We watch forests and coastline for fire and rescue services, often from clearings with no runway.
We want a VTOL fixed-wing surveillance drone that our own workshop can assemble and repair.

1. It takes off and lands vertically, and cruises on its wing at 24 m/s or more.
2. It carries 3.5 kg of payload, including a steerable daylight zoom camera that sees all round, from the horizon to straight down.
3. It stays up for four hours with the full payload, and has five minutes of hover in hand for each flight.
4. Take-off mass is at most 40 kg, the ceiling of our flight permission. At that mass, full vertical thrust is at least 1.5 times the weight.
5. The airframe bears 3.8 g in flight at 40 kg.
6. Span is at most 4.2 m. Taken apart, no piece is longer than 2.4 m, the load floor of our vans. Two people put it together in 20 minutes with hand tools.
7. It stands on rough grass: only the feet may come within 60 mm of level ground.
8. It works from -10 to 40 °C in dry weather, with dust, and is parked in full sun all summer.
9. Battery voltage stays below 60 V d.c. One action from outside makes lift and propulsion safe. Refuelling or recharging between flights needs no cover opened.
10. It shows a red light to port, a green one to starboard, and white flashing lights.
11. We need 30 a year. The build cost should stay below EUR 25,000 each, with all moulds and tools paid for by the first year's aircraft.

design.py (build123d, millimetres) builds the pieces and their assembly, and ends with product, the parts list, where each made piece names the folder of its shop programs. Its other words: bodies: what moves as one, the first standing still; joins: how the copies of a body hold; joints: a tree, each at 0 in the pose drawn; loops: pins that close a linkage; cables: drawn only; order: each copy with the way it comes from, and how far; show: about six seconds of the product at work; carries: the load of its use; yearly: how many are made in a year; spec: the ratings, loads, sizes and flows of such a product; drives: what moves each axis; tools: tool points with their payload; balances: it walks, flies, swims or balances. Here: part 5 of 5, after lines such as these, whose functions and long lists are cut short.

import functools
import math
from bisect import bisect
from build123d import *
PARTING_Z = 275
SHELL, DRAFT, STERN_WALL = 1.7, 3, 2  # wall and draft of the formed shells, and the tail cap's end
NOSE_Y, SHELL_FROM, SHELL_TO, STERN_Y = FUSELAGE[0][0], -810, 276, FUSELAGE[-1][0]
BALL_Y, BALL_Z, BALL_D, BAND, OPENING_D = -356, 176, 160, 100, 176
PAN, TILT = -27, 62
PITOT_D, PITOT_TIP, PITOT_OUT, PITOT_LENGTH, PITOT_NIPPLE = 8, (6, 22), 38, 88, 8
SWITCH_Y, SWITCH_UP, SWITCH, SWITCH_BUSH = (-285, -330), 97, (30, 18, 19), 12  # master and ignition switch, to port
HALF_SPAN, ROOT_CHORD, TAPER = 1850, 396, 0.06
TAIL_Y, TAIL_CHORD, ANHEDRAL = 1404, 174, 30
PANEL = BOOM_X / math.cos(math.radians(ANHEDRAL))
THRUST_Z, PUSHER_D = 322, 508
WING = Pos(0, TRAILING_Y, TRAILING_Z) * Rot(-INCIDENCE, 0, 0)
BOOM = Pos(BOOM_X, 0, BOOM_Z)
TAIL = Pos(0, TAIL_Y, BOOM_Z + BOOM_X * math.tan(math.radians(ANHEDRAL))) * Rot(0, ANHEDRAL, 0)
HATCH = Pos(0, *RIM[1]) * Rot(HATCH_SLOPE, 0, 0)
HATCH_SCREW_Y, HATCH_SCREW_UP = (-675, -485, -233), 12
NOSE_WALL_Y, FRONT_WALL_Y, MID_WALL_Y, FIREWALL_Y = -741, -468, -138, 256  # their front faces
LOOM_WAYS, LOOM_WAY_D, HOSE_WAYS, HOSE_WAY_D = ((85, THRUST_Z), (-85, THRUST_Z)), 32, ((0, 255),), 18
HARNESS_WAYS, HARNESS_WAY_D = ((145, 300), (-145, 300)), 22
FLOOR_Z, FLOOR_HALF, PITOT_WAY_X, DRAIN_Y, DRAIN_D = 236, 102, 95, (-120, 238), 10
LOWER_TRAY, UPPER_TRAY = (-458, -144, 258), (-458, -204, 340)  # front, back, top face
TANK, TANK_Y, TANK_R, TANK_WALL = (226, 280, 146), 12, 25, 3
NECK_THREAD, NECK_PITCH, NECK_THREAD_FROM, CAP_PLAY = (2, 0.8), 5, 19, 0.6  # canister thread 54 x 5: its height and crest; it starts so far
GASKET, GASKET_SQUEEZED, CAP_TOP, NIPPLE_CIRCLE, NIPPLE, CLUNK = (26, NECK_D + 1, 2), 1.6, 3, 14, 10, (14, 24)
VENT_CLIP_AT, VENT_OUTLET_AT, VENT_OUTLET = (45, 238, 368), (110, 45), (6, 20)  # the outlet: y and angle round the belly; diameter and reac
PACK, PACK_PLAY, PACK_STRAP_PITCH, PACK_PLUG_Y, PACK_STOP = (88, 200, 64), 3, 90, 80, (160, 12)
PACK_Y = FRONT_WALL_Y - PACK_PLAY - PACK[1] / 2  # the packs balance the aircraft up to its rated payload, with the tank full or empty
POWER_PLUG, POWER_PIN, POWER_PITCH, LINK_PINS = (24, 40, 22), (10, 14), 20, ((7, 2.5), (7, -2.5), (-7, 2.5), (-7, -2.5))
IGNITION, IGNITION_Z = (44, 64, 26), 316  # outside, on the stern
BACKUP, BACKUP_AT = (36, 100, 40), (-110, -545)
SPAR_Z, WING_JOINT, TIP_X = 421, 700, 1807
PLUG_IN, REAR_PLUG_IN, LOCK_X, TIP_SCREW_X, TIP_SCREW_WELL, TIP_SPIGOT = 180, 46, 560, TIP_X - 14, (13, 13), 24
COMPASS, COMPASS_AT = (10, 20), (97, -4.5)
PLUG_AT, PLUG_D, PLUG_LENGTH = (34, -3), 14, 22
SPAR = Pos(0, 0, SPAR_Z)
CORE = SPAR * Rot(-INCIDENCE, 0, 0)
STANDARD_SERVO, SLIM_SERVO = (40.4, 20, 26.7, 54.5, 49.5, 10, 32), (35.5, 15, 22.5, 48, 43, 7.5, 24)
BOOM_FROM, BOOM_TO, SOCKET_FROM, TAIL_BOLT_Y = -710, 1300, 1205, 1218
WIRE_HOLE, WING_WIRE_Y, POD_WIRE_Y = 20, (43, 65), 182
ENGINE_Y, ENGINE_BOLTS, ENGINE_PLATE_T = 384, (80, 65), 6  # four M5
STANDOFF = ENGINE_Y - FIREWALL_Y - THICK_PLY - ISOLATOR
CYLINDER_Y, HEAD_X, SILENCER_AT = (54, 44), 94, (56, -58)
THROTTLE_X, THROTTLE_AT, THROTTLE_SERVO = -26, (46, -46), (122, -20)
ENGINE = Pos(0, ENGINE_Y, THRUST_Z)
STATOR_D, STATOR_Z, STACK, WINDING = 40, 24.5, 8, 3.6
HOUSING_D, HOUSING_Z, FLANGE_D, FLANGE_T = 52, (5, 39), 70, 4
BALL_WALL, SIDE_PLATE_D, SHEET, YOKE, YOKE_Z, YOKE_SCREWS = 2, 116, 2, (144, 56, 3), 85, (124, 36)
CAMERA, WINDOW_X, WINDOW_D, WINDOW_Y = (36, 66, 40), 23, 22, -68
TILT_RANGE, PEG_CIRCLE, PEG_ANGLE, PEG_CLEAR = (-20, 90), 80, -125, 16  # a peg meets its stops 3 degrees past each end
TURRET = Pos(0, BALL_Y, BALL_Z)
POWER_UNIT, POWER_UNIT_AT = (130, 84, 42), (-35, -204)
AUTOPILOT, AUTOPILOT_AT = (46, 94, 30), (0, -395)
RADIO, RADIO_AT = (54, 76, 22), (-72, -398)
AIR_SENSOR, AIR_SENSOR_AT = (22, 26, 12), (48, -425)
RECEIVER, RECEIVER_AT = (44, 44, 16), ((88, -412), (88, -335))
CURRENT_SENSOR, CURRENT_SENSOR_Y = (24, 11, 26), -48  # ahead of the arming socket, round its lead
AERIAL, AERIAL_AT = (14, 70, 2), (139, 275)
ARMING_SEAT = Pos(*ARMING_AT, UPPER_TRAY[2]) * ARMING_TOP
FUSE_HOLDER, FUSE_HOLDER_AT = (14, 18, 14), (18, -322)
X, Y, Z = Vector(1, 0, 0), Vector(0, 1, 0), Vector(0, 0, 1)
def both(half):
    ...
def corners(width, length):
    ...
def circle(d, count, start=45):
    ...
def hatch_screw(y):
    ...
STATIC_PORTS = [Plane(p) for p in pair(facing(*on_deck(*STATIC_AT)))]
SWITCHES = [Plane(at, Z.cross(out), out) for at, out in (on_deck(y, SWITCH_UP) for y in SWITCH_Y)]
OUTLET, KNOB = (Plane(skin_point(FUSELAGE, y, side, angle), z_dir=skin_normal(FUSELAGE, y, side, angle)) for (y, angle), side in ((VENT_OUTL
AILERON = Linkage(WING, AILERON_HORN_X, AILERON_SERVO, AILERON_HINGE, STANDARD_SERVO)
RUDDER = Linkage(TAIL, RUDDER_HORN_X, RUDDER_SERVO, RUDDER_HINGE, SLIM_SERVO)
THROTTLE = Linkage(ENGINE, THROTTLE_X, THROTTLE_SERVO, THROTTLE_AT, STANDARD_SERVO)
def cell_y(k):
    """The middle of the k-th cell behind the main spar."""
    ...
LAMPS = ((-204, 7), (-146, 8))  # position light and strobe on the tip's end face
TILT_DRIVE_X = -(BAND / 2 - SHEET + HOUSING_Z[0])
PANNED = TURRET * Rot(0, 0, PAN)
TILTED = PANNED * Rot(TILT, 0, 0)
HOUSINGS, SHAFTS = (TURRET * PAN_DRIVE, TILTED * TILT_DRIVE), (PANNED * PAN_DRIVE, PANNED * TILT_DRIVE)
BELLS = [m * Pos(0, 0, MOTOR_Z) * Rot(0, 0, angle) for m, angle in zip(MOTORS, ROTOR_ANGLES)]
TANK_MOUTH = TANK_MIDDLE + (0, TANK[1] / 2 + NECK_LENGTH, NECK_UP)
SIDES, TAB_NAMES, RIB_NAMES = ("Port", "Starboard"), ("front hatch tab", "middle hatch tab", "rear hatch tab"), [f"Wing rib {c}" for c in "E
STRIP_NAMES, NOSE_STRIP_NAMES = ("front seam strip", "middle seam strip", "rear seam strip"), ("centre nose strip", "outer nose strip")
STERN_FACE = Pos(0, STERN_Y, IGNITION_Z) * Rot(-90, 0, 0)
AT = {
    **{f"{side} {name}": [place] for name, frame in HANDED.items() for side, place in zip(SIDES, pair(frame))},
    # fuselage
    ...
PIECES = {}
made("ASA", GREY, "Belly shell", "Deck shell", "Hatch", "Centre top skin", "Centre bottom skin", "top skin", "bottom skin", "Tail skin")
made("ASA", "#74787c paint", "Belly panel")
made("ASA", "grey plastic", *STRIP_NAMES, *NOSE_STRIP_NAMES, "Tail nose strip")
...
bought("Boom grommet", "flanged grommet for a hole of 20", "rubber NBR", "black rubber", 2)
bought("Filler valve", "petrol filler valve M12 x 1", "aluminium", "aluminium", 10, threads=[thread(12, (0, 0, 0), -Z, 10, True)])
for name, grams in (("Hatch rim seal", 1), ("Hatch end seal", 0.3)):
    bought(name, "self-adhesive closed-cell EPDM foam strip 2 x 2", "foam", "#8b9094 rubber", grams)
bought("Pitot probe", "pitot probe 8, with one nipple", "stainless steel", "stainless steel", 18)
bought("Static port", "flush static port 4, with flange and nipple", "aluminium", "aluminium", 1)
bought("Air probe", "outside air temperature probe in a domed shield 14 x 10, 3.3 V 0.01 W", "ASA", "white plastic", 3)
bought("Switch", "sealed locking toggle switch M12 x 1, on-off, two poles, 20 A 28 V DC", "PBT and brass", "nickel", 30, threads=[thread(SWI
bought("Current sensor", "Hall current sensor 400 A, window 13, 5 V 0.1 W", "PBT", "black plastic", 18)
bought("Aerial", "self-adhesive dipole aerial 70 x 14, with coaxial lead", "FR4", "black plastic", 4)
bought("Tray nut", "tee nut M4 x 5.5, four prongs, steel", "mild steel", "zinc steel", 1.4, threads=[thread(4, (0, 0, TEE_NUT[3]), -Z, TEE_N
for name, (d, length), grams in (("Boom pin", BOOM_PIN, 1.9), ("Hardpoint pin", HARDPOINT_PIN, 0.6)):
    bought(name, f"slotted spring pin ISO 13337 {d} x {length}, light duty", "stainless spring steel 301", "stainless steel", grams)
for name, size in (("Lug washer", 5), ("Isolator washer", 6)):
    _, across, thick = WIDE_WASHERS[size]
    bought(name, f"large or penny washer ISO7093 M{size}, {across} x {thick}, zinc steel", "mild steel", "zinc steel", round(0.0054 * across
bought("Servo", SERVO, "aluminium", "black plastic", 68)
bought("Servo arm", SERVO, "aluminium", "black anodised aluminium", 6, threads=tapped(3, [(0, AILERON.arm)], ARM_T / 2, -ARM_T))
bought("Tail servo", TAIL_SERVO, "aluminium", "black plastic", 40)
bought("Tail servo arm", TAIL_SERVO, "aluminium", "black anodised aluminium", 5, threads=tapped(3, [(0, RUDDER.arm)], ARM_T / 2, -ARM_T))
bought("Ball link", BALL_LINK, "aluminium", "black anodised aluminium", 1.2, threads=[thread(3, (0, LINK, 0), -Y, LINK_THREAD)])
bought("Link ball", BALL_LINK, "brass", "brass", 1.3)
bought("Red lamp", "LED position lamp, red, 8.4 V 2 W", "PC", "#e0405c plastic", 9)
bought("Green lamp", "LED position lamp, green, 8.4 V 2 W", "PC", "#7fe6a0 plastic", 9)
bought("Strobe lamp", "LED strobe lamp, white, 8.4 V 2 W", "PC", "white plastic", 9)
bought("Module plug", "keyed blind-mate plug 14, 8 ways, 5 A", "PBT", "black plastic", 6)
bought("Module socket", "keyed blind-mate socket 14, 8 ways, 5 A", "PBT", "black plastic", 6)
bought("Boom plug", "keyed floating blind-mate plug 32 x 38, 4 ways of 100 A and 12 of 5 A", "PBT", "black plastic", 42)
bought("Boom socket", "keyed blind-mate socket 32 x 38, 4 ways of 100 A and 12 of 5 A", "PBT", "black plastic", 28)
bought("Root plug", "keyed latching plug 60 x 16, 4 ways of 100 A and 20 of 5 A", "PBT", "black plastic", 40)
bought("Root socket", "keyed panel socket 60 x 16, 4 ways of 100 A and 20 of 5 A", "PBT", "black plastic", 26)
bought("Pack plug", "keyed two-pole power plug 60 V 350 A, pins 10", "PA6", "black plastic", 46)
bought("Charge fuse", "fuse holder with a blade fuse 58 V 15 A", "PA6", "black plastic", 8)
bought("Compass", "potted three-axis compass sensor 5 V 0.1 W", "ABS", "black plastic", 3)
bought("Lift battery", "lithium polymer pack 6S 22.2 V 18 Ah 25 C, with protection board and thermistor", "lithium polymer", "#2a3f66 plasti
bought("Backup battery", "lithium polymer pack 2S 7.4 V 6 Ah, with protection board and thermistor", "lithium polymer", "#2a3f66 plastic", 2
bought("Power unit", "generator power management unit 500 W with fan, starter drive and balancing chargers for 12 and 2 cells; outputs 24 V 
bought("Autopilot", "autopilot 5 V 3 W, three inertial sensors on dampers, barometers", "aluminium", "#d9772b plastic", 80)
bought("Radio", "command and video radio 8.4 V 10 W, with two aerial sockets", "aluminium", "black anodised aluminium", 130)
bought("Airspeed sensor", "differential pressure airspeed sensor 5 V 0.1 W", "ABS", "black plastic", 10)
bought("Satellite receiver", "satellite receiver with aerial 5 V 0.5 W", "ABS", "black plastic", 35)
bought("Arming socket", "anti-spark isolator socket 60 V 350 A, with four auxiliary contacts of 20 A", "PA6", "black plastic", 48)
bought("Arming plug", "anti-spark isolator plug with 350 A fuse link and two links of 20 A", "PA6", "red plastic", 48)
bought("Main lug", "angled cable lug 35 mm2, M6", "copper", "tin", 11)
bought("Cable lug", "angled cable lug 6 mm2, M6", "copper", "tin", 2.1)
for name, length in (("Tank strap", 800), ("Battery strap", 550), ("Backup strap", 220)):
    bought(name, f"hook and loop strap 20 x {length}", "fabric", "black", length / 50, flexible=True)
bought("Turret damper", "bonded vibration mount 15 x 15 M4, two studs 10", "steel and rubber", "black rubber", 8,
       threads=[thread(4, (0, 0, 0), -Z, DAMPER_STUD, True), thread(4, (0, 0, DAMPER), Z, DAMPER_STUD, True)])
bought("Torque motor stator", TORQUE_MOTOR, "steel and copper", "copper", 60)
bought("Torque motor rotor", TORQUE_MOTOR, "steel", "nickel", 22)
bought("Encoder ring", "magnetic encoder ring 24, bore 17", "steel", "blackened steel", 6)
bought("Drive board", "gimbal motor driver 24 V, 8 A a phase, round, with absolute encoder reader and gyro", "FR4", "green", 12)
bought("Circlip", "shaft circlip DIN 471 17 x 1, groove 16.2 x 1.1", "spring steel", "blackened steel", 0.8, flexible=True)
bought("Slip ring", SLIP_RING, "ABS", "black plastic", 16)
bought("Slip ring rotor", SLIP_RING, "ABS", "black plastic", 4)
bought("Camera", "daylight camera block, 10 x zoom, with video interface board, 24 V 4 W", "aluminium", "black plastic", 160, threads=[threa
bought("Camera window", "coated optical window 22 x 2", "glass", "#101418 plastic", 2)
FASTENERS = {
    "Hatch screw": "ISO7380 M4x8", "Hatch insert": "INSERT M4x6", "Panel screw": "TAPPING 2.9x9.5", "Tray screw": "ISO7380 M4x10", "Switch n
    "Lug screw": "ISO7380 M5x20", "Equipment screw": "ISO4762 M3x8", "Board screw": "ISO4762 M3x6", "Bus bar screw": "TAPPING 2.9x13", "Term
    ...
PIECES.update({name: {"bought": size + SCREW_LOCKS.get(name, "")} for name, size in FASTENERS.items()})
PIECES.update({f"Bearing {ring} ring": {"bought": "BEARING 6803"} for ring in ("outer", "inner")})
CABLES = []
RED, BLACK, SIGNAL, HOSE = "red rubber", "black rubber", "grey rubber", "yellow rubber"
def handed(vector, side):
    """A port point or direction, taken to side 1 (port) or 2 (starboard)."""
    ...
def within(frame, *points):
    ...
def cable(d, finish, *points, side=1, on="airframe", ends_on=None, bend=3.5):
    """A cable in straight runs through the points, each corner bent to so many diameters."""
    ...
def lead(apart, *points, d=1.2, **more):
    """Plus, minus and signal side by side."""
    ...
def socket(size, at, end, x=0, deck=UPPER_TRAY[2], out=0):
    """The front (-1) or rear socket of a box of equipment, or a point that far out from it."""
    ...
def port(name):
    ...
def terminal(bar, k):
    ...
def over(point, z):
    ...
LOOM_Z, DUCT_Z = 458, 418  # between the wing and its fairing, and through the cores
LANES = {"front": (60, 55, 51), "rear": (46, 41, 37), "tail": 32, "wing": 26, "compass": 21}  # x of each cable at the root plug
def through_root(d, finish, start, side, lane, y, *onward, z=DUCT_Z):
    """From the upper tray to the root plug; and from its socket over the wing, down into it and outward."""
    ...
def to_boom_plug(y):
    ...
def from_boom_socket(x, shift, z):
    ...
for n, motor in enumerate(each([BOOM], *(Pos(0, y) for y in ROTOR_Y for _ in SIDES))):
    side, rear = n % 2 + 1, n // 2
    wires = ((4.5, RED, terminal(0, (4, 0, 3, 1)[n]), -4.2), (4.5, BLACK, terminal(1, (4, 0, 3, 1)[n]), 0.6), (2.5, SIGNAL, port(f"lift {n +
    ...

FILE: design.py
for k, name in enumerate(("port", "starboard"), 1):
    plug_y, tail_y, inner, outer = PLUG_AT[0], WING_WIRE_Y[1] + 7.4, WING_JOINT - PLUG_LENGTH, WING_JOINT + PLUG_LENGTH
    through_root(3, SIGNAL, [port(f"{name} tail")], k, LANES["tail"], tail_y, to_boom_plug(tail_y))
    cable(3, SIGNAL, *from_boom_socket(0, 0, -14), *within(BOOM, (0, 900, -14), (10, 1150, 0), (10, 1235, 0), (0, BOOM_TO - PLUG_LENGTH, 0)), side=k)
    start = [socket(AUTOPILOT, AUTOPILOT_AT, 1, (6, -15)[k - 1], out=run) for run in (0, 10)]
    through_root(2, SIGNAL, start, k, LANES["compass"], plug_y, (inner, plug_y, DUCT_Z - 3.5), z=DUCT_Z - 3.5)
    cable(2, SIGNAL, (outer, plug_y + 4, DUCT_Z - 3), *within(CORE, (1195, cell_y(1), -4), (1195, cell_y(3) + 5, -4), (1700, cell_y(3), -1)),
          *within(SPAR, (TIP_X - COMPASS[1], *COMPASS_AT)), side=k)
    y = BOOM_TO - TAIL_Y + PLUG_LENGTH
    lead(Z.rotate(Axis.Y, ANHEDRAL), *within(TAIL, (PANEL, y, 0), (PANEL, y + 11, 0), (RUDDER.ears_x - 16, y + 11, 0), (RUDDER.ears_x - 16, RUDDER.middle + SLIM_SERVO[0] / 2, 0)), side=k)
    through_root(4, SIGNAL, [port(f"{name} wing")], k, LANES["wing"], plug_y, (inner, plug_y, DUCT_Z))
    lead(Z, (outer, plug_y + 4, DUCT_Z + 2), *within(CORE, (1190, cell_y(1) + 7, 0), (AILERON.ears_x - STANDARD_SERVO[2], cell_y(1) + 8, 0)), side=k)
    for shift, (y, z) in zip((-1, 1.2), LAMPS):
        cable(2, SIGNAL, (outer, plug_y + shift, DUCT_Z), (TIP_X + 12, plug_y + shift, DUCT_Z), *within(WING, (HALF_SPAN - 16, y, z), (HALF_SPAN - 6, y, z)), side=k)

PACK_PLUS, PORT_LINK, STARBOARD_LINK, PACK_MINUS = (plug.position + (x, 0, POWER_PLUG[2]) for plug in AT["Pack plug"] for x in both(POWER_PITCH / 2)[::-1])
ARMING_IN, ARMING_OUT, LEAD_IN = within(ARMING_SEAT, *(socket(POWER_PLUG, (0, 0), end, deck=0, out=run) for end, run in ((-1, 0), (1, 0), (-1, 90))))
cable(10.5, RED, PACK_PLUS, over(PACK_PLUS, 405), LEAD_IN, ARMING_IN)
cable(10.5, RED, ARMING_OUT, over(terminal(0, 2), ARMING_OUT.Z + 2), terminal(0, 2))
cable(10.5, BLACK, PACK_MINUS, over(PACK_MINUS, 405), (-10, -450, 434), (-10, -300, 424), over(terminal(1, 2), 420), terminal(1, 2))
cable(10.5, BLACK, PORT_LINK, PORT_LINK + Z * 36, STARBOARD_LINK + Z * 36, STARBOARD_LINK, bend=3.1)


def power_socket(end, x, out=0):
    return socket(POWER_UNIT, POWER_UNIT_AT, end, x, LOWER_TRAY[2], out)


def up_from_power_unit(x, z):
    return power_socket(1, x), power_socket(1, x, 15), over(power_socket(1, x, 15), z)


def arming_link(k):
    """Out of the side of the arming socket, from one of its auxiliary contacts."""
    x, y = LINK_PINS[k]
    return within(ARMING_SEAT, *((math.copysign(POWER_PLUG[0] / 2 + run, x), y, 10) for run in (0, 14)))


def switch_tag(k, tag):
    """Away from a tag of the master switch (0) or the ignition switch; tags 0 and 1 are one pole."""
    start, inboard = within(AT["Switch"][k], *((*corners(20, 10)[tag], -SHELL - SWITCH[2] - run) for run in (6, 60)))
    return start, over(inboard, 392)


BACKUP_TOP = Vector(BACKUP_AT[0], BACKUP_AT[1] + 36, FLOOR_Z + BACKUP[2])
for x, end, z in ((56, terminal(1, 2), 384), (-49, port("main feed") - Y * 2.5, 375)):
    cable(2.5, BLACK, *up_from_power_unit(x, z), over(end, z), end)
cable(2.5, BLACK, *(p - Y * 2.5 for p in (BACKUP_TOP, over(BACKUP_TOP, 370), over(port("backup feed"), 378), port("backup feed"))))
FEEDS = {"main feed": up_from_power_unit(46, 392), "backup feed": (BACKUP_TOP + Y * 2.5, over(BACKUP_TOP + Y * 2.5, 385), (-20, -292, 395))}
for (name, source), (tag_in, tag_out) in zip(FEEDS.items(), ((1, 0), (2, 3))):
    end = port(name) + Y * 2.5
    cable(2.5, RED, *source, *switch_tag(0, tag_in)[::-1])
    cable(2.5, RED, *switch_tag(0, tag_out), over(end, 392), end)
(FUSE_OUT, FUSE_IN), (AHEAD, BEHIND) = ([socket(FUSE_HOLDER, FUSE_HOLDER_AT, end, out=run) for end in (-1, 1)] for run in (0, 11))
cable(2.5, RED, *up_from_power_unit(52, 378), (17, -300, 400), (17, -320, 433), *arming_link(2)[::-1])
cable(2.5, RED, *arming_link(3), over(arming_link(3)[1], 400), over(BEHIND, 378), BEHIND, FUSE_IN)
cable(2.5, RED, FUSE_OUT, AHEAD, over(AHEAD, 380), *within(ARMING_SEAT, (-26, -33, -20), (-26, -33, 14)), ARMING_IN - X * 5)
BEHIND = socket(AUTOPILOT, AUTOPILOT_AT, 1, -3, out=10)
cable(2, SIGNAL, *up_from_power_unit(32, 378), over(BEHIND, 378), BEHIND, socket(AUTOPILOT, AUTOPILOT_AT, 1, -3))
for x, socket_x in ((70, 22), (-70, -45)):  # the lift packs' balance and thermistor leads
    cable(4, SIGNAL, (x, PACK_Y + PACK[1] / 2, 292), (x, -300, 292), power_socket(-1, socket_x, 22), power_socket(-1, socket_x))
cable(3, SIGNAL, BACKUP_TOP + X * 12, over(BACKUP_TOP + X * 12, 296), (-92, -480, 296), power_socket(-1, -56, 22), power_socket(-1, -56))
for unit, name in (((AUTOPILOT, AUTOPILOT_AT), "autopilot"), ((RADIO, RADIO_AT), "radio")):
    cable(2.5, SIGNAL, socket(*unit, 1, -9), socket(*unit, 1, -9, out=10), over(port(name), 366), port(name))
for unit, end, x in (((RADIO, RADIO_AT), -1, -12), ((AIR_SENSOR, AIR_SENSOR_AT), 1, 3), ((RECEIVER, RECEIVER_AT[0]), -1, 15), ((RECEIVER, RECEIVER_AT[1]), -1, 9)):
    out, goal = socket(*unit, end, out=14), socket(AUTOPILOT, AUTOPILOT_AT, -1, x, out=12)
    cable(2, SIGNAL, socket(*unit, end), out + Z * 3, over(out, 378), over(goal, 378), goal, socket(AUTOPILOT, AUTOPILOT_AT, -1, x))
AHEAD = socket(AUTOPILOT, AUTOPILOT_AT, -1, -5, out=12)
cable(2, SIGNAL, *within(AT["Current sensor"][0], *((-CURRENT_SENSOR[0] / 2 - run, 0, 4) for run in (0, 12))), over(AHEAD, 395), AHEAD, socket(AUTOPILOT, AUTOPILOT_AT, -1, -5))
for s, aerial in zip((1, -1), AT["Aerial"]):  # coaxial leads
    start, out = (socket(RADIO, RADIO_AT, -1, 15 * s, out=run) for run in (0, 46))
    cable(2, BLACK, start, out, (s * (AERIAL_AT[0] - 8), out.Y, 330), *within(aerial, (0, 0, 12), (0, 0, AERIAL[2])))
# The pitot hose runs round the port side of the packs; the hoses of both static ports meet in a tee at the sensor
PITOT_END, TOTAL, STATIC = Vector(0, NOSE_Y - PITOT_OUT + PITOT_LENGTH + PITOT_NIPPLE, PARTING_Z), *(socket(AIR_SENSOR, AIR_SENSOR_AT, -1, x) for x in (4, -4))
cable(4, "clear", PITOT_END, PITOT_END + Y * 16, *((PITOT_WAY_X, y, PARTING_Z) for y in (NOSE_WALL_Y - 18, -520)), (PITOT_WAY_X, -485, 315), (TOTAL.X, -470, TOTAL.Z + 6), TOTAL)
cable(1.5, SIGNAL, *within(AT["Air probe"][0], (0, 0, -8), (0, 0, -22)), (-40, NOSE_WALL_Y, 307), (-40, -600, 307), (-5, -520, 330), (25, -470, 352),
      *(socket(AIR_SENSOR, AIR_SENSOR_AT, -1, -8, out=run) for run in (14, 0)))
for place in AT["Static port"]:
    start, inboard = within(place, (0, 0, -12), (0, 0, -80))
    cable(4, "clear", start, inboard, (inboard.X, -450, 310), (STATIC.X, -476, 318), (STATIC.X, -476, STATIC.Z + 6), STATIC)

RING_TOP, PAN_BOARD = within(CAPS[0], (0, 0, 23), (18.4, 18.4, -0.8))
lead((0.9, -0.6, 0), power_socket(-1, 50), power_socket(-1, 50, 20), PAN_BOARD + (10, 10, 0), PAN_BOARD)
lead(X, power_socket(-1, 35), power_socket(-1, 35, 20), RING_TOP + (0, 40, -4), RING_TOP + (0, 11, -4))
cable(2, SIGNAL, socket(RADIO, RADIO_AT, 1, 14), socket(RADIO, RADIO_AT, 1, 14, out=34), over(socket(RADIO, RADIO_AT, 1, 14, out=34), RING_TOP.Z - 4), RING_TOP + (-9.9, 4.8, -4))
lead(Y.rotate(Axis.Z, PAN), *within(CAPS[0], (0, 0, -11)), *within(PANNED, (0, 0, YOKE_Z - 3.5), (-60, 0, YOKE_Z - 3.5), (-60, 0, 0), (WINDOW_X - CAMERA[0] / 2, 0, 0)),
     d=1, on="camera pan", ends_on="camera tilt")
for housing, on in zip(HOUSINGS, ("airframe", "camera tilt")):  # the torque motors' phases
    for x, y in circle(32, 3):
        cable(0.8, BLACK, *within(housing, (x, y, STATOR_Z + STACK + WINDING), (x, y, HOUSING_Z[1])), on=on)
lead(Z, *within(TILTED, *((x, 8.5, 0) for x in (TILT_DRIVE_X + HOUSING_Z[1] + 1.6, WINDOW_X - CAMERA[0] / 2))), d=1, on="camera tilt")

cable(7.5, BLACK, power_socket(-1, 57), power_socket(-1, 57, 28), (145, -272, 296), (145, 150, 298), (85, 225, 318), (85, 335, 318),
      *within(ENGINE, (66, -22, 52), (22, 24, 48), (22, 110, 46), (20, 166, 26)))
SPARK_IN, PICK_UP_IN = (within(STERN_FACE, *(socket(IGNITION, (0, 0), -1, x, 0, run) + Z * 2 for run in (0, 24))) for x in (-6, -13))
cable(2.5, SIGNAL, port("ignition"), over(port("ignition"), 408), (70, -305, 408), (70, -322, 433), *arming_link(0)[::-1])
cable(2.5, SIGNAL, *arming_link(1), *switch_tag(1, 2)[::-1])
for start, z in (([*switch_tag(1, 3), (60, -300, 388)], 296), ([port("throttle"), over(port("throttle"), 388)], 303)):
    start += [(-110, -205, z + 85), (-145, -205, z + 85), (-145, -205, z), (-145, 150, z)]
    if z < HARNESS_WAYS[1][1]:
        cable(2.5, SIGNAL, *start, (-82, 225, 322), (-82, 330, 322), (-70, SPARK_IN[1].Y, SPARK_IN[1].Z), *SPARK_IN[::-1])
    else:  # the throttle's lead is tied to the pick-up's over the crankcase, away from cylinder and silencer
        lead((0.7, 0.7, 0.7), *start, (-91, 225, 322), (-91, 345, 322), *within(ENGINE, (-66, -22, 52), (-25, 10, 48), (-25, 102, 48), (-60, 102, 20),
             *((-60, y, THROTTLE_SERVO[1]) for y in (102, THROTTLE.middle - STANDARD_SERVO[0] / 2))))
cable(2, SIGNAL, *PICK_UP_IN, *within(ENGINE, (-22, 24, 48), (-22, 110, 46), (-20, 166, 26)))
for s, y in zip((1, -1), CYLINDER_Y):
    cable(4, BLACK, *within(STERN_FACE, (s * IGNITION[0] / 2, 12, 16), (s * (HEAD_X + 10), 12, 16)), *within(ENGINE, (s * (HEAD_X + 10), -12, 0), (s * (HEAD_X + 10), y - 37, 0)))
FEED_Z, ROOF_Z = HOSE_WAYS[0][1], FLOOR_Z + TANK[2] - TANK_WALL
(VENT_NIPPLE, FEED, FILL), (RISER, SUCTION, FILL_TUBE) = (within(AT["Tank cap"][0], *((x, y, z) for x, y in circle(NIPPLE_CIRCLE, 3, -90)))
                                                         for z in (GASKET_SQUEEZED + CAP_TOP + NIPPLE, -NIPPLE))
# Inside the tank, vent and filler are brass tubes bent up to its roof, and the feed hose follows the weighted pick-up
for start, below in ((RISER, 2), (FILL_TUBE, 8)):
    cable(4, "brass", start, start - Y * 34, over(start - Y * 80, ROOF_Z - below))
cable(5, HOSE, SUCTION, SUCTION - Y * 34, *within(AT["Fuel pick-up"][0], *((0, 0, CLUNK[1] + NIPPLE + run) for run in (20, 0))))
cable(5, HOSE, FILL, FILL + Y * 26, *within(AT["Filler valve"][0], (0, 0, -62), (0, 0, -22)))
cable(5, HOSE, FEED, FEED + Y * 16, (3, 236, FEED_Z), (3, 345, FEED_Z), *within(ENGINE, (8, 0, THROTTLE_AT[1]), (8, THROTTLE_AT[0] - 25, THROTTLE_AT[1])))
# The vent rises over the tank's top, and ends outside at the port chine, 90 to the side of the exhaust
cable(5, HOSE, VENT_NIPPLE, VENT_NIPPLE + Y * 19, over(VENT_NIPPLE + Y * 19, 394), (*VENT_CLIP_AT[:2], 394), (*VENT_CLIP_AT[:2], 342),
      (110, 200, 295), (140, 200, 285), (140, VENT_OUTLET_AT[0], 285), *within(AT["Vent outlet"][0], (0, 0, -36), (0, 0, -16 - NIPPLE)))
LEVEL = TANK_MOUTH + (17, GASKET_SQUEEZED + CAP_TOP, 0)
cable(2, SIGNAL, LEVEL, LEVEL + Y * 10, (145, 150, 305), (145, -280, 305), over(power_socket(-1, 44, 36), 305), power_socket(-1, 44))
# A wire through the upper stand-offs and round the firewall keeps the engine if its isolators tear
WIRE_Y, WIRE_Z = ENGINE_Y - STANDOFF / 2, THRUST_Z + ENGINE_BOLTS[1] / 2
WIRE = [(0, FIREWALL_Y - 8, THRUST_Z + 4), (78, FIREWALL_Y - 8, THRUST_Z + 4), (78, WIRE_Y, THRUST_Z + 4), (56, WIRE_Y, WIRE_Z)]
cable(1.5, "stainless steel", *WIRE, *(handed(p, 2) for p in WIRE[::-1]))


# ---------------------------------------------------------------- bodies, joints and joins

def named(piece, *numbers):
    """The copies of a piece with these numbers, or all of them."""
    return [f"{piece}-{k}" for k in numbers or range(1, len(AT[piece]) + 1)]


def lot(piece, k, size):
    """The k-th lot of that many copies."""
    return named(piece)[size * (k - 1):size * k]


def on_side(piece, k):
    return named(piece)[k - 1::2]


def firsts(*pieces, k=1):
    return [f"{piece}-{k}" for piece in pieces]


def way(frame, direction):
    return (frame * Pos(direction)).position - frame.position


BODIES, JOINTS, LOOPS, DRIVES, JOINS = {"airframe": ["Belly shell-1"]}, [], [], [], []


def hinge(name, on, parts, at, axis, limits=None):
    BODIES[name] = parts
    JOINTS.append({"name": name, "type": "hinge", "on": on, "moves": name, "at": list(at), "axis": list(axis), **({"range": limits} if limits else {})})


def drive(joint, fixed, moving, rated, peak, speed):
    DRIVES.append({"joint": joint, "by": [fixed, moving], "rated": rated, "peak": peak, "speed": speed, "brake": False})


def join(how, one, *others):
    JOINS.extend([one, other, how] for other in others)


ROTORS = {"front port rotor": "Clockwise rotor-1", "front starboard rotor": "Anticlockwise rotor-1", "rear port rotor": "Anticlockwise rotor-2", "rear starboard rotor": "Clockwise rotor-2"}
for k, (name, blades) in enumerate(ROTORS.items(), 1):
    hinge(name, "airframe", [f"Lift motor bell-{k}", blades, f"Rotor washer-{k}", *lot("Rotor screw", k, 4)], BELLS[k - 1].position, -Z if blades.startswith("Clock") else Z)
    drive(name, f"Lift motor stator-{k}", f"Lift motor bell-{k}", 3.8, 5.9, 4800 * 6)
hinge("pusher", "airframe", firsts("Crankshaft", "Pusher propeller", "Pusher washer") + named("Pusher screw"), ENGINE.position + Y * 150, -Y)
drive("pusher", "Engine-1", "Crankshaft-1", 4, 5.5, 7500 * 6)

# Each control: name, linkage, side, servo, its arm, pushrod, what it moves, range
CONTROLS = [*((f"{side.lower()} aileron", AILERON, k, f"Servo-{k}", f"Servo arm-{k}", f"Aileron pushrod-{k}", firsts("Inner aileron", "Outer aileron", k=k), [-20, 20]) for k, side in enumerate(SIDES, 1)),
            *((f"{side.lower()} ruddervator", RUDDER, k, f"Tail servo-{k}", f"Tail servo arm-{k}", f"Tail pushrod-{k}", [f"{side} lower ruddervator-1", f"Upper ruddervator-{k}"], [-25, 25]) for k, side in enumerate(SIDES, 1)),
            ("throttle", THROTTLE, 1, "Servo-3", "Servo arm-3", "Throttle pushrod-1", ["Throttle arm-1"], [-25, 50])]
for k, (name, link, side, case, arm, pushrod, moved, limits) in enumerate(CONTROLS, 1):
    axle, pivot, near, far = (handed((link.frame * Pos(p)).position, side) for p in (link.axle, link.hinge, *link.balls))
    axis = handed(way(link.frame, X), side) * (1 if side == 1 else -1)
    hinge(f"{name} servo", "airframe", [arm, *firsts("Link ball", "Link screw", k=2 * k - 1)], axle, axis, limits)
    hinge(f"{name} pushrod", f"{name} servo", [pushrod, *lot("Ball link", k, 2), *lot("Pushrod nut", k, 2)], near, axis)
    hinge(name, "airframe", [*moved, *firsts("Link ball", "Link screw", k=2 * k), *lot("Horn insert", k, 1)], pivot, axis)
    LOOPS.append({"between": [f"{name} pushrod", name], "at": list(far), "axis": list(axis)})
    drive(f"{name} servo", case, arm, *((1.5, 2.2) if link is RUDDER else (2, 3)), 400)
    if link is not THROTTLE:
        join("glue", *moved)
        join("press", f"Horn insert-{k}", moved[0])  # knurled and melted in, as are all inserts

ON_SHAFT, IN_HOUSING = ("Drive shaft", "Bearing spacer", "Circlip", "Torque motor rotor", "Encoder ring"), ("Drive housing", "Torque motor stator", "Drive board", "Drive cap")
hinge("camera pan", "airframe", [copy for piece in ("Yoke", *ON_SHAFT, "Bearing inner ring", "Slip ring rotor", "Drive cheek", "Idler cheek", "Idler pin", "Pan shaft screw", "Tilt shaft screw", "Yoke screw")
                                 for copy in named(piece)], HOUSINGS[0].position + Z * 12, Z)
hinge("camera tilt", "camera pan", [*firsts("Ball shell", "Ball side plate", "Camera", "Camera window", "Idler bush"), *firsts(*IN_HOUSING, k=2), *named("Bearing outer ring", 3, 4, 5), *lot("Housing screw", 2, 4),
                                    *lot("Cap screw", 2, 3), *named("Side plate screw"), *named("Camera screw")], TURRET.position, way(PANNED, X), [end - TILT for end in TILT_RANGE])
for k, name in enumerate(("camera pan", "camera tilt"), 1):
    drive(name, f"Torque motor stator-{k}", f"Torque motor rotor-{k}", 0.1, 0.28, 90)
    join("glue", f"Drive housing-{k}", *lot("Bearing outer ring", k, 2))
    join("press", f"Drive shaft-{k}", *lot("Bearing inner ring", k, 2))
    join("snap", f"Circlip-{k}", f"Drive shaft-{k}")
    join("glue", f"Drive housing-{k}", f"Torque motor stator-{k}")
    join("glue", f"Drive shaft-{k}", *firsts("Torque motor rotor", "Encoder ring", k=k))
join("press", "Idler pin-1", "Bearing inner ring-5")
join("glue", "Idler cheek-1", "Idler pin-1")
join("glue", "Idler bush-1", "Bearing outer ring-5")
join("glue", "Ball shell-1", "Camera window-1", "Idler bush-1")
join("glue", "Drive cap-1", "Slip ring-1")
join("glue", "Drive shaft-1", "Slip ring rotor-1")  # in silicone, which gives to the run-out

WALLS = firsts("Front bulkhead", "Mid bulkhead", "Firewall")
join("glue", "Belly shell-1", *WALLS, *firsts("Nose bulkhead", "Nose cap", "Tail cap", "Panel frame", "Deck shell"))
join("glue", "Deck shell-1", *WALLS, *firsts("Nose bulkhead", "Nose cap", "Tail cap"))
join("glue", "Battery floor-1", *firsts("Nose bulkhead", "Front bulkhead", "Pack stop"))
for frame in named("Side frame"):
    join("glue", frame, *WALLS, *firsts("Tank floor", "Tank stop"))
join("glue", "Nose cap-1", "Pitot probe-1")
join("glue", "Deck shell-1", "Air probe-1", *named("Static port"))
join("glue", "Belly shell-1", "Vent outlet-1")
join("glue", "Front bulkhead-1", *named("Aerial"))
join("glue", "Mid bulkhead-1", "Bay seal-1", *named("Harness grommet"))
join("glue", "Arming post-1", "Current sensor-1")
join("glue", "Front wing fairing-1", *named("Root socket"))
join("glue", "Centre top core-1", *firsts("Centre top skin", "Centre spar", "Centre rear spar", "Centre bottom core"))
join("glue", "Centre bottom core-1", *firsts("Centre bottom skin", "Centre spar", "Centre rear spar"))
join("glue", "Hatch-1", "Hatch rim seal-1", "Hatch end seal-1")
join("glue", "Firewall-1", "Vent clip-1", *named("Loom grommet"), *named("Hose grommet"))
join("glue", "Centre top skin-1", *firsts("Centre bottom skin", "Front wing fairing", "Rear wing fairing"))
join("rests", "Fuel pick-up-1", "Fuel tank-1")
join("press", "Lower tray-1", *named("Clinch nut")[:2])
join("press", "Upper tray-1", *named("Clinch nut")[2:], *named("Board post"))
# Plugs and plug caps grip by their sprung contacts and come off by hand; the straps close by hook and loop
for plug, seat in zip(["Arming plug-1", *named("Pack plug"), *named("Root plug")], ["Arming socket-1", *named("Lift battery"), *named("Root socket")]):
    join("press", plug, seat)
join("press", "Engine-1", *named("Plug cap"))
for strap, held in (("Tank strap", firsts("Fuel tank", "Tank floor")), ("Battery strap", [*named("Lift battery"), "Battery floor-1"]),
                    ("Backup strap", firsts("Backup battery", "Battery floor"))):
    for copy in named(strap):
        join("tie", copy, *held)
for k, side in enumerate(SIDES, 1):
    top, bottom, tip, root = (f"{side} {piece}-1" for piece in ("top skin", "bottom skin", "wing tip", "tail root"))
    (centre_rib, *outer_ribs), tail_ribs = firsts(*RIB_NAMES, k=k), [*on_side("Tail rib", k), f"Tail hinge rib-{k}"]
    for tab, insert in zip(TAB_NAMES, on_side("Hatch insert", k)):
        join("glue", f"{side} {tab}-1", "Deck shell-1")
        join("press", insert, f"{side} {tab}-1")
    for spar in firsts("Centre spar", "Centre rear spar"):
        join("glue", spar, centre_rib, *on_side("Hardpoint", k))
    for pin, hardpoint in zip(on_side("Hardpoint pin", k), on_side("Hardpoint", k)):
        join("press", pin, hardpoint)
    for skin in firsts("Centre top skin", "Centre bottom skin"):
        join("glue", skin, centre_rib, f"{side} centre nose strip-1")
    for strip in STRIP_NAMES:
        join("glue", f"{side} {strip}-1", "Belly shell-1", "Deck shell-1")
    join("press", f"Side frame-{k}", *on_side("Tray nut", k))
    join("glue", "Centre spar-1", f"Bolt seat-{k}")
    join("glue", f"Hardpoint-{k + 2}", f"Boom plug-{k}")
    join("glue", centre_rib, f"Module plug-{k}", *firsts("Centre top core", "Centre bottom core"))
    join("glue", outer_ribs[0], *firsts("Module socket", "Outer spar", k=k))
    join("glue", f"Spar plug-{k}", *firsts("Outer spar", "Spar nut", k=k))
    join("glue", f"Outer rear spar-{k}", *outer_ribs[:2])
    cores = firsts(f"{side} top core", f"{side} bottom core")
    join("glue", *cores)
    for core, skin in zip(cores, (top, bottom)):
        join("glue", core, skin, outer_ribs[0], outer_ribs[-1], *firsts("Outer spar", "Outer rear spar", "Tip socket", k=k))
    join("glue", f"{side} outer nose strip-1", top, bottom)
    join("glue", outer_ribs[1], f"Rod stop-{k}")
    join("glue", outer_ribs[-1], *firsts("Compass", "Tip socket", k=k))
    join("glue", top, *outer_ribs, f"Aileron web-{k}", bottom)
    join("glue", bottom, *outer_ribs, f"Aileron web-{k}", f"{side} servo frame-1")
    join("glue", tip, f"Strobe lamp-{k}", ("Red lamp-1", "Green lamp-1")[k - 1])
    join("glue", f"Tail spar-{k}", *tail_ribs, root, "Tail apex-1")
    for skin in on_side("Tail skin", k):
        join("glue", skin, *tail_ribs, f"Tail web-{k}", f"Tail nose strip-{k}", root, "Tail apex-1")
    join("glue", root, f"Module socket-{k + 2}")
    join("press", f"Rod insert-{k}", root)
    join("glue", f"Boom bung-{k}", f"Module plug-{k + 2}")
    join("glue", f"Boom-{k}", *on_side("Boom saddle", k), *on_side("Leg root", k), f"{side} pylon-1", *firsts("Boom bung", "Front pod bottom", "Rear pod bottom", k=k),
         *firsts("Boom doubler", "Boom socket", k=k), *on_side("Boom grommet", k))
    join("glue", f"Boom doubler-{k}", f"Boom socket-{k}")
    join("press", f"Boom-{k}", *on_side("Boom pin", k))
    for corner in (k, k + 2):
        join("glue", f"Leg-{corner}", f"Foot pad-{corner}")
        for collar in lot("Motor collar", corner, 2):
            join("clamp", collar, f"Boom-{k}")


# ---------------------------------------------------------------- order of assembly

def put(parts, coming=None, travel=30):
    step = {"put": [parts] if isinstance(parts, str) else list(parts)}
    return step if coming is None else {**step, "from": list(coming), "travel": travel}


def screw(parts, travel=None):
    """Screws and nuts come along their own axes; those that stand alike go in one step."""
    steps = {}
    for copy in parts:
        piece, _, k = copy.rpartition("-")
        axis = tuple(round(v, 6) + 0 for v in way(AT[piece][int(k) - 1], Z))
        steps.setdefault(axis, put([], axis, travel or float((FASTENERS[piece] + "x8").split("x")[1]) + 4))["put"].append(copy)
    return list(steps.values())


def group(name, steps, coming=None, travel=30):
    return [{"group": name, "steps": steps}, put("@" + name, coming, travel)]


def tie(strap):
    return {"put": named(strap), "in_place": "tied"}


def servo_steps(k, cover):
    name, link, side, case, arm = CONTROLS[k - 1][:5]
    up = handed(way(link.frame, Z), side)
    return [*group(f"{name} servo", [put(cover), put([case, arm], up, 50), *screw(lot("Servo screw", k, 4))], -up, 50), *screw(lot("Cover screw", k, 4))]


def pushrod_steps(k):
    name, link, side, _, _, pushrod = CONTROLS[k - 1][:6]
    along = handed(way(link.frame, link.way), side)
    nuts = [put(nut, along * s, 14) for nut, s in zip(lot("Pushrod nut", k, 2), (-1, 1))]
    ends = [put(firsts("Ball link", "Link ball", k=n), along * s, 12) for n, s in ((2 * k - 1, -1), (2 * k, 1))]
    return [*group(f"{name} pushrod", [put(pushrod), *nuts, *ends], handed(way(link.frame, -Z), side), 30), *screw(lot("Link screw", k, 2))]


def surface_steps(k, toward_plain):
    name, link, side, *_, (horned, plain), _ = CONTROLS[k - 1]
    return group(name, [put(horned), *screw([f"Horn insert-{k}"]), put(plain, toward_plain, 20)], handed(way(link.frame, Y), side), 90)


def drive_steps(k):
    up = way(HOUSINGS[k - 1], Z)
    near, far = (firsts("Bearing outer ring", "Bearing inner ring", k=n) for n in (2 * k - 1, 2 * k))
    # Each bearing is pressed on by its inner ring; the outer rings slide
    return [put(f"Drive shaft-{k}"), put(near, up, 40), put(f"Drive housing-{k}", up, 45), put(far, up),
            *(put(f"{piece}-{k}", up) for piece in ("Bearing spacer", "Circlip", "Torque motor stator", "Torque motor rotor", "Encoder ring", "Drive board", "Drive cap")), *screw(lot("Cap screw", k, 3))]

def turret_steps():
    across, back = way(TILTED, X), way(TILTED, Y)
    idler = [put("Idler pin-1"), put(firsts("Bearing outer ring", "Bearing inner ring", k=5), -across), put("Idler bush-1", -across)]
    return [put("Ball shell-1"), put("Camera window-1", -back), *group("idler", idler, across),
            {"put": ["Camera-1"], "path": [list(back * 26 - across * 3), list(across * -110)]}, *screw(named("Camera screw")),
            *group("tilt drive", [*drive_steps(2), put("Ball side plate-1", -across), *screw(lot("Housing screw", 2, 4))], -across, 70), *screw(named("Side plate screw")),
            put("Drive cheek-1", -across), *screw(named("Tilt shaft screw")), put("Idler cheek-1", across),
            *group("pan drive", [*drive_steps(1), put(firsts("Slip ring", "Slip ring rotor"), Z), put("Yoke-1", -Z), *screw(named("Pan shaft screw"))], Z),
            *screw(named("Yoke screw")), put("Turret plate-1", Z, 70), *screw(lot("Housing screw", 1, 4))]


def frame_steps():
    lower = [put("Lower tray-1"), *screw(named("Clinch nut")[:2]), put(named("Turret damper"), Z), *screw(lot("Damper nut", 1, 4)), put("Power unit-1", Z),
             *screw(named("Equipment screw")[:2])]
    return [put("Tank floor-1"), put("Side frame-1", X), put("Tank stop-1", -X), put("Side frame-2", -X), put("Mid bulkhead-1", -Z, 200), put("Firewall-1", Y),
            put(named("Loom grommet") + named("Hose grommet") + named("Harness grommet"), -Y), put("Bay seal-1", Z),
            *(put(copy, -Y) for copy in firsts("Front bulkhead", "Battery floor", "Nose bulkhead")), put("Pack stop-1", Z),
            put(named("Wing lug"), Z, 70), *screw(named("Lug washer"), 12), *screw(named("Lug screw")), *screw(named("Tray nut"), 10), put(named("Aerial"), -Y, 10),
            *group("lower tray", lower, Z, 200), *screw(lot("Tray screw", 1, 4))]


def pack_steps():
    """Through the hatch: a lift pack goes in nose first, and its tail is let down behind it."""
    tilted = {"turn": {"at": [0, PACK_Y - PACK[1] / 2, FLOOR_Z], "axis": list(X), "angle": 25}, "path": [[0, 45, 75], [0, 0, 170]]}
    return [{"put": ["Backup battery-1"], "path": [[0, 0, 70], [50, 0, 0], [0, 0, 150]]}, tie("Backup strap"),
            *({"put": [pack], **tilted} for pack in named("Lift battery")), tie("Battery strap"), put(named("Pack plug"), Z, 150)]


def avionics_steps():
    units = firsts("Autopilot", "Radio", "Airspeed sensor", "Arming post", "Charge fuse", "Bus block") + named("Satellite receiver")
    return [put("Upper tray-1"), put(named("Clinch nut")[2:] + named("Board post"), -Z), put(units, Z), *screw(named("Equipment screw")[2:]),
            put(firsts("Arming socket", "Current sensor"), way(ARMING_SEAT, Z)), *screw(named("Arming screw")), put("Avionics board-1", Z), *screw(named("Board screw")),
            put(named("Bus bar"), Z), *screw(named("Bus bar screw")), put(named("Main lug") + named("Cable lug"), Z), *screw(named("Terminal screw"))]


def engine_steps():
    servo = [put("Throttle bracket-1"), put(["Servo-3", "Servo arm-3"], X, 40), *screw(named("Throttle servo screw"))]
    return [put("Ignition unit-1", Y), *screw(named("Ignition screw")),
            put(named("Engine standoff"), Y, 50), put(firsts("Engine", "Crankshaft", "Throttle arm"), Y), *screw(named("Engine screw"), 260),
            *group("throttle servo", servo, -X, 90), *screw(named("Bracket screw")), *pushrod_steps(5), put("Plug cap-1", X), put("Plug cap-2", -X),
            put([*named("Silencer"), "Air filter-1"], -Z, 70), *screw(named("Silencer screw"))]


def centre_wing_steps():
    up, spars = way(WING, Z), [put("Centre spar-1")]
    for k, out in enumerate((X, -X), 1):
        spars += [put(copy, out, WING_JOINT) for copy in (*on_side("Hardpoint", k), f"{RIB_NAMES[0]}-{k}")] + [put(f"Module plug-{k}", out)]
    spars += [put("Centre rear spar-1", X, 2 * WING_JOINT + 20), put(named("Hardpoint pin") + named("Bolt seat"), Z), put(named("Boom plug"), -Z)]
    skin = [put("Centre bottom skin-1"), put([f"{side} centre nose strip-1" for side in SIDES], up)]
    return [*spars, put("Centre bottom core-1", -up, 60), put("Centre top core-1", up, 60), *group("centre bottom skin", skin, -up, 60), put("Centre top skin-1", up, 60),
            put("Front wing fairing-1", way(WING, -Y), 150), put(named("Root socket"), -Y), put("Rear wing fairing-1", Z, 80)]


def outer_wing_steps(k, side):
    up, out, (root_rib, *short_ribs, tip_rib) = way(WING, Z), handed(X, k), firsts(*RIB_NAMES[1:], k=k)
    return [put(f"Outer spar-{k}"), *group(f"{side} spar plug", [put(f"Spar plug-{k}"), put(f"Spar nut-{k}", -Z, 40)], -out, 60), put(root_rib, -out, PLUG_IN + 20),
            put(f"Outer rear spar-{k}", -out, 450), put(f"Module socket-{k}", -out), put(short_ribs[0], out), put(f"Rod stop-{k}", -out),
            put(f"{side} bottom core-1", -up, 60), put(f"Tip socket-{k}", up), put(f"{side} top core-1", up, 60),
            put(tip_rib, out), put(f"Compass-{k}", out), *group(f"{side} aileron web", [put(f"Aileron web-{k}"), put(short_ribs[1], way(WING, -Y))], way(WING, Y), 90),
            *group(f"{side} bottom skin", [put(f"{side} bottom skin-1"), put(firsts(f"{side} servo frame", f"{side} outer nose strip"), up)], -up, 60),
            put(f"{side} top skin-1", up, 60), *surface_steps(k, out), put(f"Aileron hinge rod-{k}", out, 780), put(f"{side} wing tip-1", out), *screw([f"Tip screw-{k}"]),
            put([("Red lamp-1", "Green lamp-1")[k - 1], f"Strobe lamp-{k}"], out), *servo_steps(k, f"{side} wing servo cover-1"), *pushrod_steps(k)]


def tail_steps():
    steps = [put("Tail apex-1")]
    for k, side in enumerate(SIDES, 1):
        down, up, ribs = handed(way(TAIL, X), k), handed(way(TAIL, Z), k), on_side("Tail rib", k)
        panel = [put(f"Tail spar-{k}"), *(put(rib, down, 600) for rib in (*ribs[:2], f"Tail hinge rib-{k}", ribs[2])), put(f"Tail web-{k}", Y), put(f"Tail skin-{k}", up),
                 put(f"Tail nose strip-{k}", -up), put(f"Tail skin-{k + 2}", -up)]
        root = [put(f"{side} tail root-1"), put(f"Module socket-{k + 2}", -Y, 130), *servo_steps(k + 2, f"{side} tail servo cover-1")]
        steps += [*group(f"{side} tail panel", panel, down, 70), *group(f"{side} tail root", root, down, 170),
                  *surface_steps(k + 2, -down), *screw([f"Rod insert-{k}"]), put(f"Tail hinge rod-{k}", down, 730), *screw([f"Rod screw-{k}"]), *pushrod_steps(k + 2)]
    return steps


def boom_steps(k, side):
    pins = on_side("Boom pin", k)
    steps = [put(f"Boom-{k}"), *group(f"{side} pylon", [put(f"{side} pylon-1"), put(on_side("Boom saddle", k), Z, 90), put(f"Boom doubler-{k}", Z, 90)], -Y, 960),
             put(f"Leg root-{k}", -Y, 530), put(f"Leg root-{k + 2}", Y, 1000), *screw(pins[:4], 50),
             put(f"Boom bung-{k}", Y), put(f"Module plug-{k + 2}", Y), put(f"Boom socket-{k}", Z, 50)]
    for n, end, coming, collar_pins in ((k, "Front", -Y, pins[4:6]), (k + 2, "Rear", Y, pins[6:])):
        motor = [put(f"Motor plate-{n}"), put(lot("Motor collar", n, 2), -Z), *screw(lot("Plate screw", n, 4)),
                 put(firsts("Lift motor stator", "Lift motor bell", k=n), Z), *screw(lot("Motor screw", n, 4)), put(f"Speed controller-{n}", Z), *screw(lot("Controller screw", n, 2))]
        steps += [*group(f"lift motor {n}", motor, coming, 700), *screw(collar_pins, 50), *screw(lot("Pinch screw", n, 2)), put(f"Boom grommet-{n}", Z),
                  put(f"{end} pod bottom-{k}", -Z, 60), put(f"{end} pod top-{k}", Z, 110), *screw(lot("Pod screw", n, 4), 50),
                  put(f"Leg-{n}", -Z, 60), *screw(lot("Leg screw", n, 2)), put(f"Foot pad-{n}", -Z)]
    return steps


DECK_STEPS = [put("Deck shell-1")] + [step for k, side in enumerate(SIDES, 1) for tab, insert, y in zip(TAB_NAMES, on_side("Hatch insert", k), HATCH_SCREW_Y)
                                      for step in (put(f"{side} {tab}-1", -handed(hatch_screw(y)[1], k)), *screw([insert]))]
DECK_STEPS += [put(copy, -p.z_dir, 40) for copy, p in zip(named("Static port") + named("Switch"), STATIC_PORTS + SWITCHES)] + screw([*named("Switch nut"), "Air probe-1", "Filler valve-1", "Filler nut-1"], 30)
TANK_STEPS = [put("Fuel tank-1"), {"put": ["Fuel pick-up-1"], "path": [[0, 0, TANK_MOUTH.Z - AT["Fuel pick-up"][0].position.Z], [0, 200, 0]]}, put("Cap gasket-1", Y),
              put("Tank cap-1", Y, 30) | {"lead": NECK_PITCH, "at": list(TANK_MOUTH)}]
ORDER = [
    put("Belly shell-1"), put("Panel frame-1", Z, 80), put("Belly panel-1", -Z), *screw(named("Panel screw")),
    put([f"{side} {strip}-1" for side in SIDES for strip in STRIP_NAMES], Z), put("Vent outlet-1", -OUTLET.z_dir, 40), *group("frame", frame_steps(), Z, 100),
    put("Nose cap-1", Z, 200), put("Tail cap-1", Z, 260),
    put(named("Engine isolator"), Y, 90), *screw(named("Isolator washer"), 16), *screw(named("Isolator nut"), 16), put("Vent clip-1", Z, 90),
    *group("tank", TANK_STEPS, Z, 220), tie("Tank strap"), *group("deck", DECK_STEPS, Z, 220), put("Pitot probe-1", -Y, 80),
    *group("turret", turret_steps(), Z, 400), *screw(lot("Damper nut", 2, 4)),
    *group("avionics", avionics_steps(), Z, 160), *screw(lot("Tray screw", 2, 4)),
    *engine_steps(), *group("centre wing", centre_wing_steps(), Z, 100), *screw(lot("Wing bolt", 1, 4)), {"put": named("Root plug"), "path": [[0, -40, 0], [0, 0, 80]]},
    *(step for k, side in enumerate(SIDES, 1) for step in group(f"{side} boom", boom_steps(k, side), -Z, 40)), *screw(lot("Wing bolt", 2, 4)),
    *(step for k, side in enumerate(SIDES, 1) for step in group(f"{side} wing", outer_wing_steps(k, side), handed(X, k), PLUG_IN + 20)), *screw(named("Spar bolt")),
    *group("tail", tail_steps(), Y, 120), *screw(lot("Tail washer", 1, 2)), *screw(named("Tail bolt")), *screw(lot("Tail washer", 2, 2)), *screw(named("Tail nut")),
    put(ROTORS.values(), Z), put(named("Rotor washer"), Z), *screw(named("Rotor screw")),
    put("Pusher propeller-1", Y), put("Pusher washer-1", Y), *screw(named("Pusher screw")),
    *pack_steps(), *group("hatch", [put("Hatch-1"), put("Hatch rim seal-1", way(HATCH, -Z)), put("Hatch end seal-1", way(HATCH, Y))], way(HATCH, Z), 60), *screw(named("Hatch screw")),
    put("Arming plug-1", way(HATCH, Z), 40),
]

SURFACES = [f"{control[0]} servo" for control in CONTROLS[:4]]
SHOW = [
    {"move": dict(zip(SURFACES, (20, -20, 25, 25))) | {"camera tilt": -TILT}, "seconds": 0.8},
    {"move": dict(zip(SURFACES, (-20, 20, -25, -25))) | dict.fromkeys(ROTORS, 360), "seconds": 0.9},
    {"move": dict.fromkeys(SURFACES, 0) | dict.fromkeys(ROTORS, 1800) | {"pusher": 720, "throttle servo": -25, "camera pan": 90}, "seconds": 1.5, "steady": True},
    {"move": dict.fromkeys(ROTORS, 2880) | {"pusher": 2160, "throttle servo": 50, "camera pan": 220, "camera tilt": 90 - TILT}, "seconds": 1.5, "steady": True},
    {"move": dict.fromkeys(ROTORS, 3240) | {"pusher": 3960, "throttle servo": 0, "camera pan": 360, "camera tilt": 0}, "seconds": 1.5, "steady": True},
]

# At the take-off limit of 40 kg: hover at 3700 rpm and 3.4 N m a rotor, for six minutes; 1.65 times the weight at full thrust.
# Cruise at 27 m/s takes 38 N of the pusher's 75 N. At 3.8 g the spars alone bear 360 N m at the lugs with 250 MPa, and 212 N m at the joints with 265 MPa.
# The top skin is then squeezed by 0.36%; between the core's webs it buckles at 0.53%. Full thrust gives 45 MPa in boom and doubler beside the socket's hole.
LIMIT_G, ROTOR_THRUST, PUSHER_THRUST = 3.8, 163, 140
product = {
    "name": "VTOL fixed-wing surveillance drone",
    "yearly": 30,
    "pieces": PIECES, "bodies": BODIES, "joins": JOINS, "joints": JOINTS, "loops": LOOPS, "drives": DRIVES, "cables": CABLES, "order": ORDER, "show": SHOW,
    "balances": True,  # it flies
    "tools": [{"on": "Lower tray-1", "at": [0, BALL_Y, LOWER_TRAY[2]], "payload_kg": 3.5}],  # the turret that is drawn is a part of these 3.5 kg
    "carries": [{"on": ["Fuel tank-1"], "newtons": 60}],  # 8 litres of petrol
    "spec": {"grams": 35000, "volts": 44.4,
             "flows": [{"of": "petrol", "bar": 0.1, "in": list(FILL - Y), "out": list(FEED - Y), "bore": 2}],  # from the filler's nipple through the tank to the engine's
             "loads": [*({"on": plate, "newtons": ROTOR_THRUST, "way": list(Z)} for plate in on_side("Motor plate", 1)),
                       {"on": "Engine-1", "newtons": PUSHER_THRUST, "way": list(-Y)},
                       {"on": "Fuel tank-1", "newtons": LIMIT_G * 60, "way": list(-Z)},
                       {"on": "Lower tray-1", "newtons": LIMIT_G * 35, "way": list(-Z)}]},
}
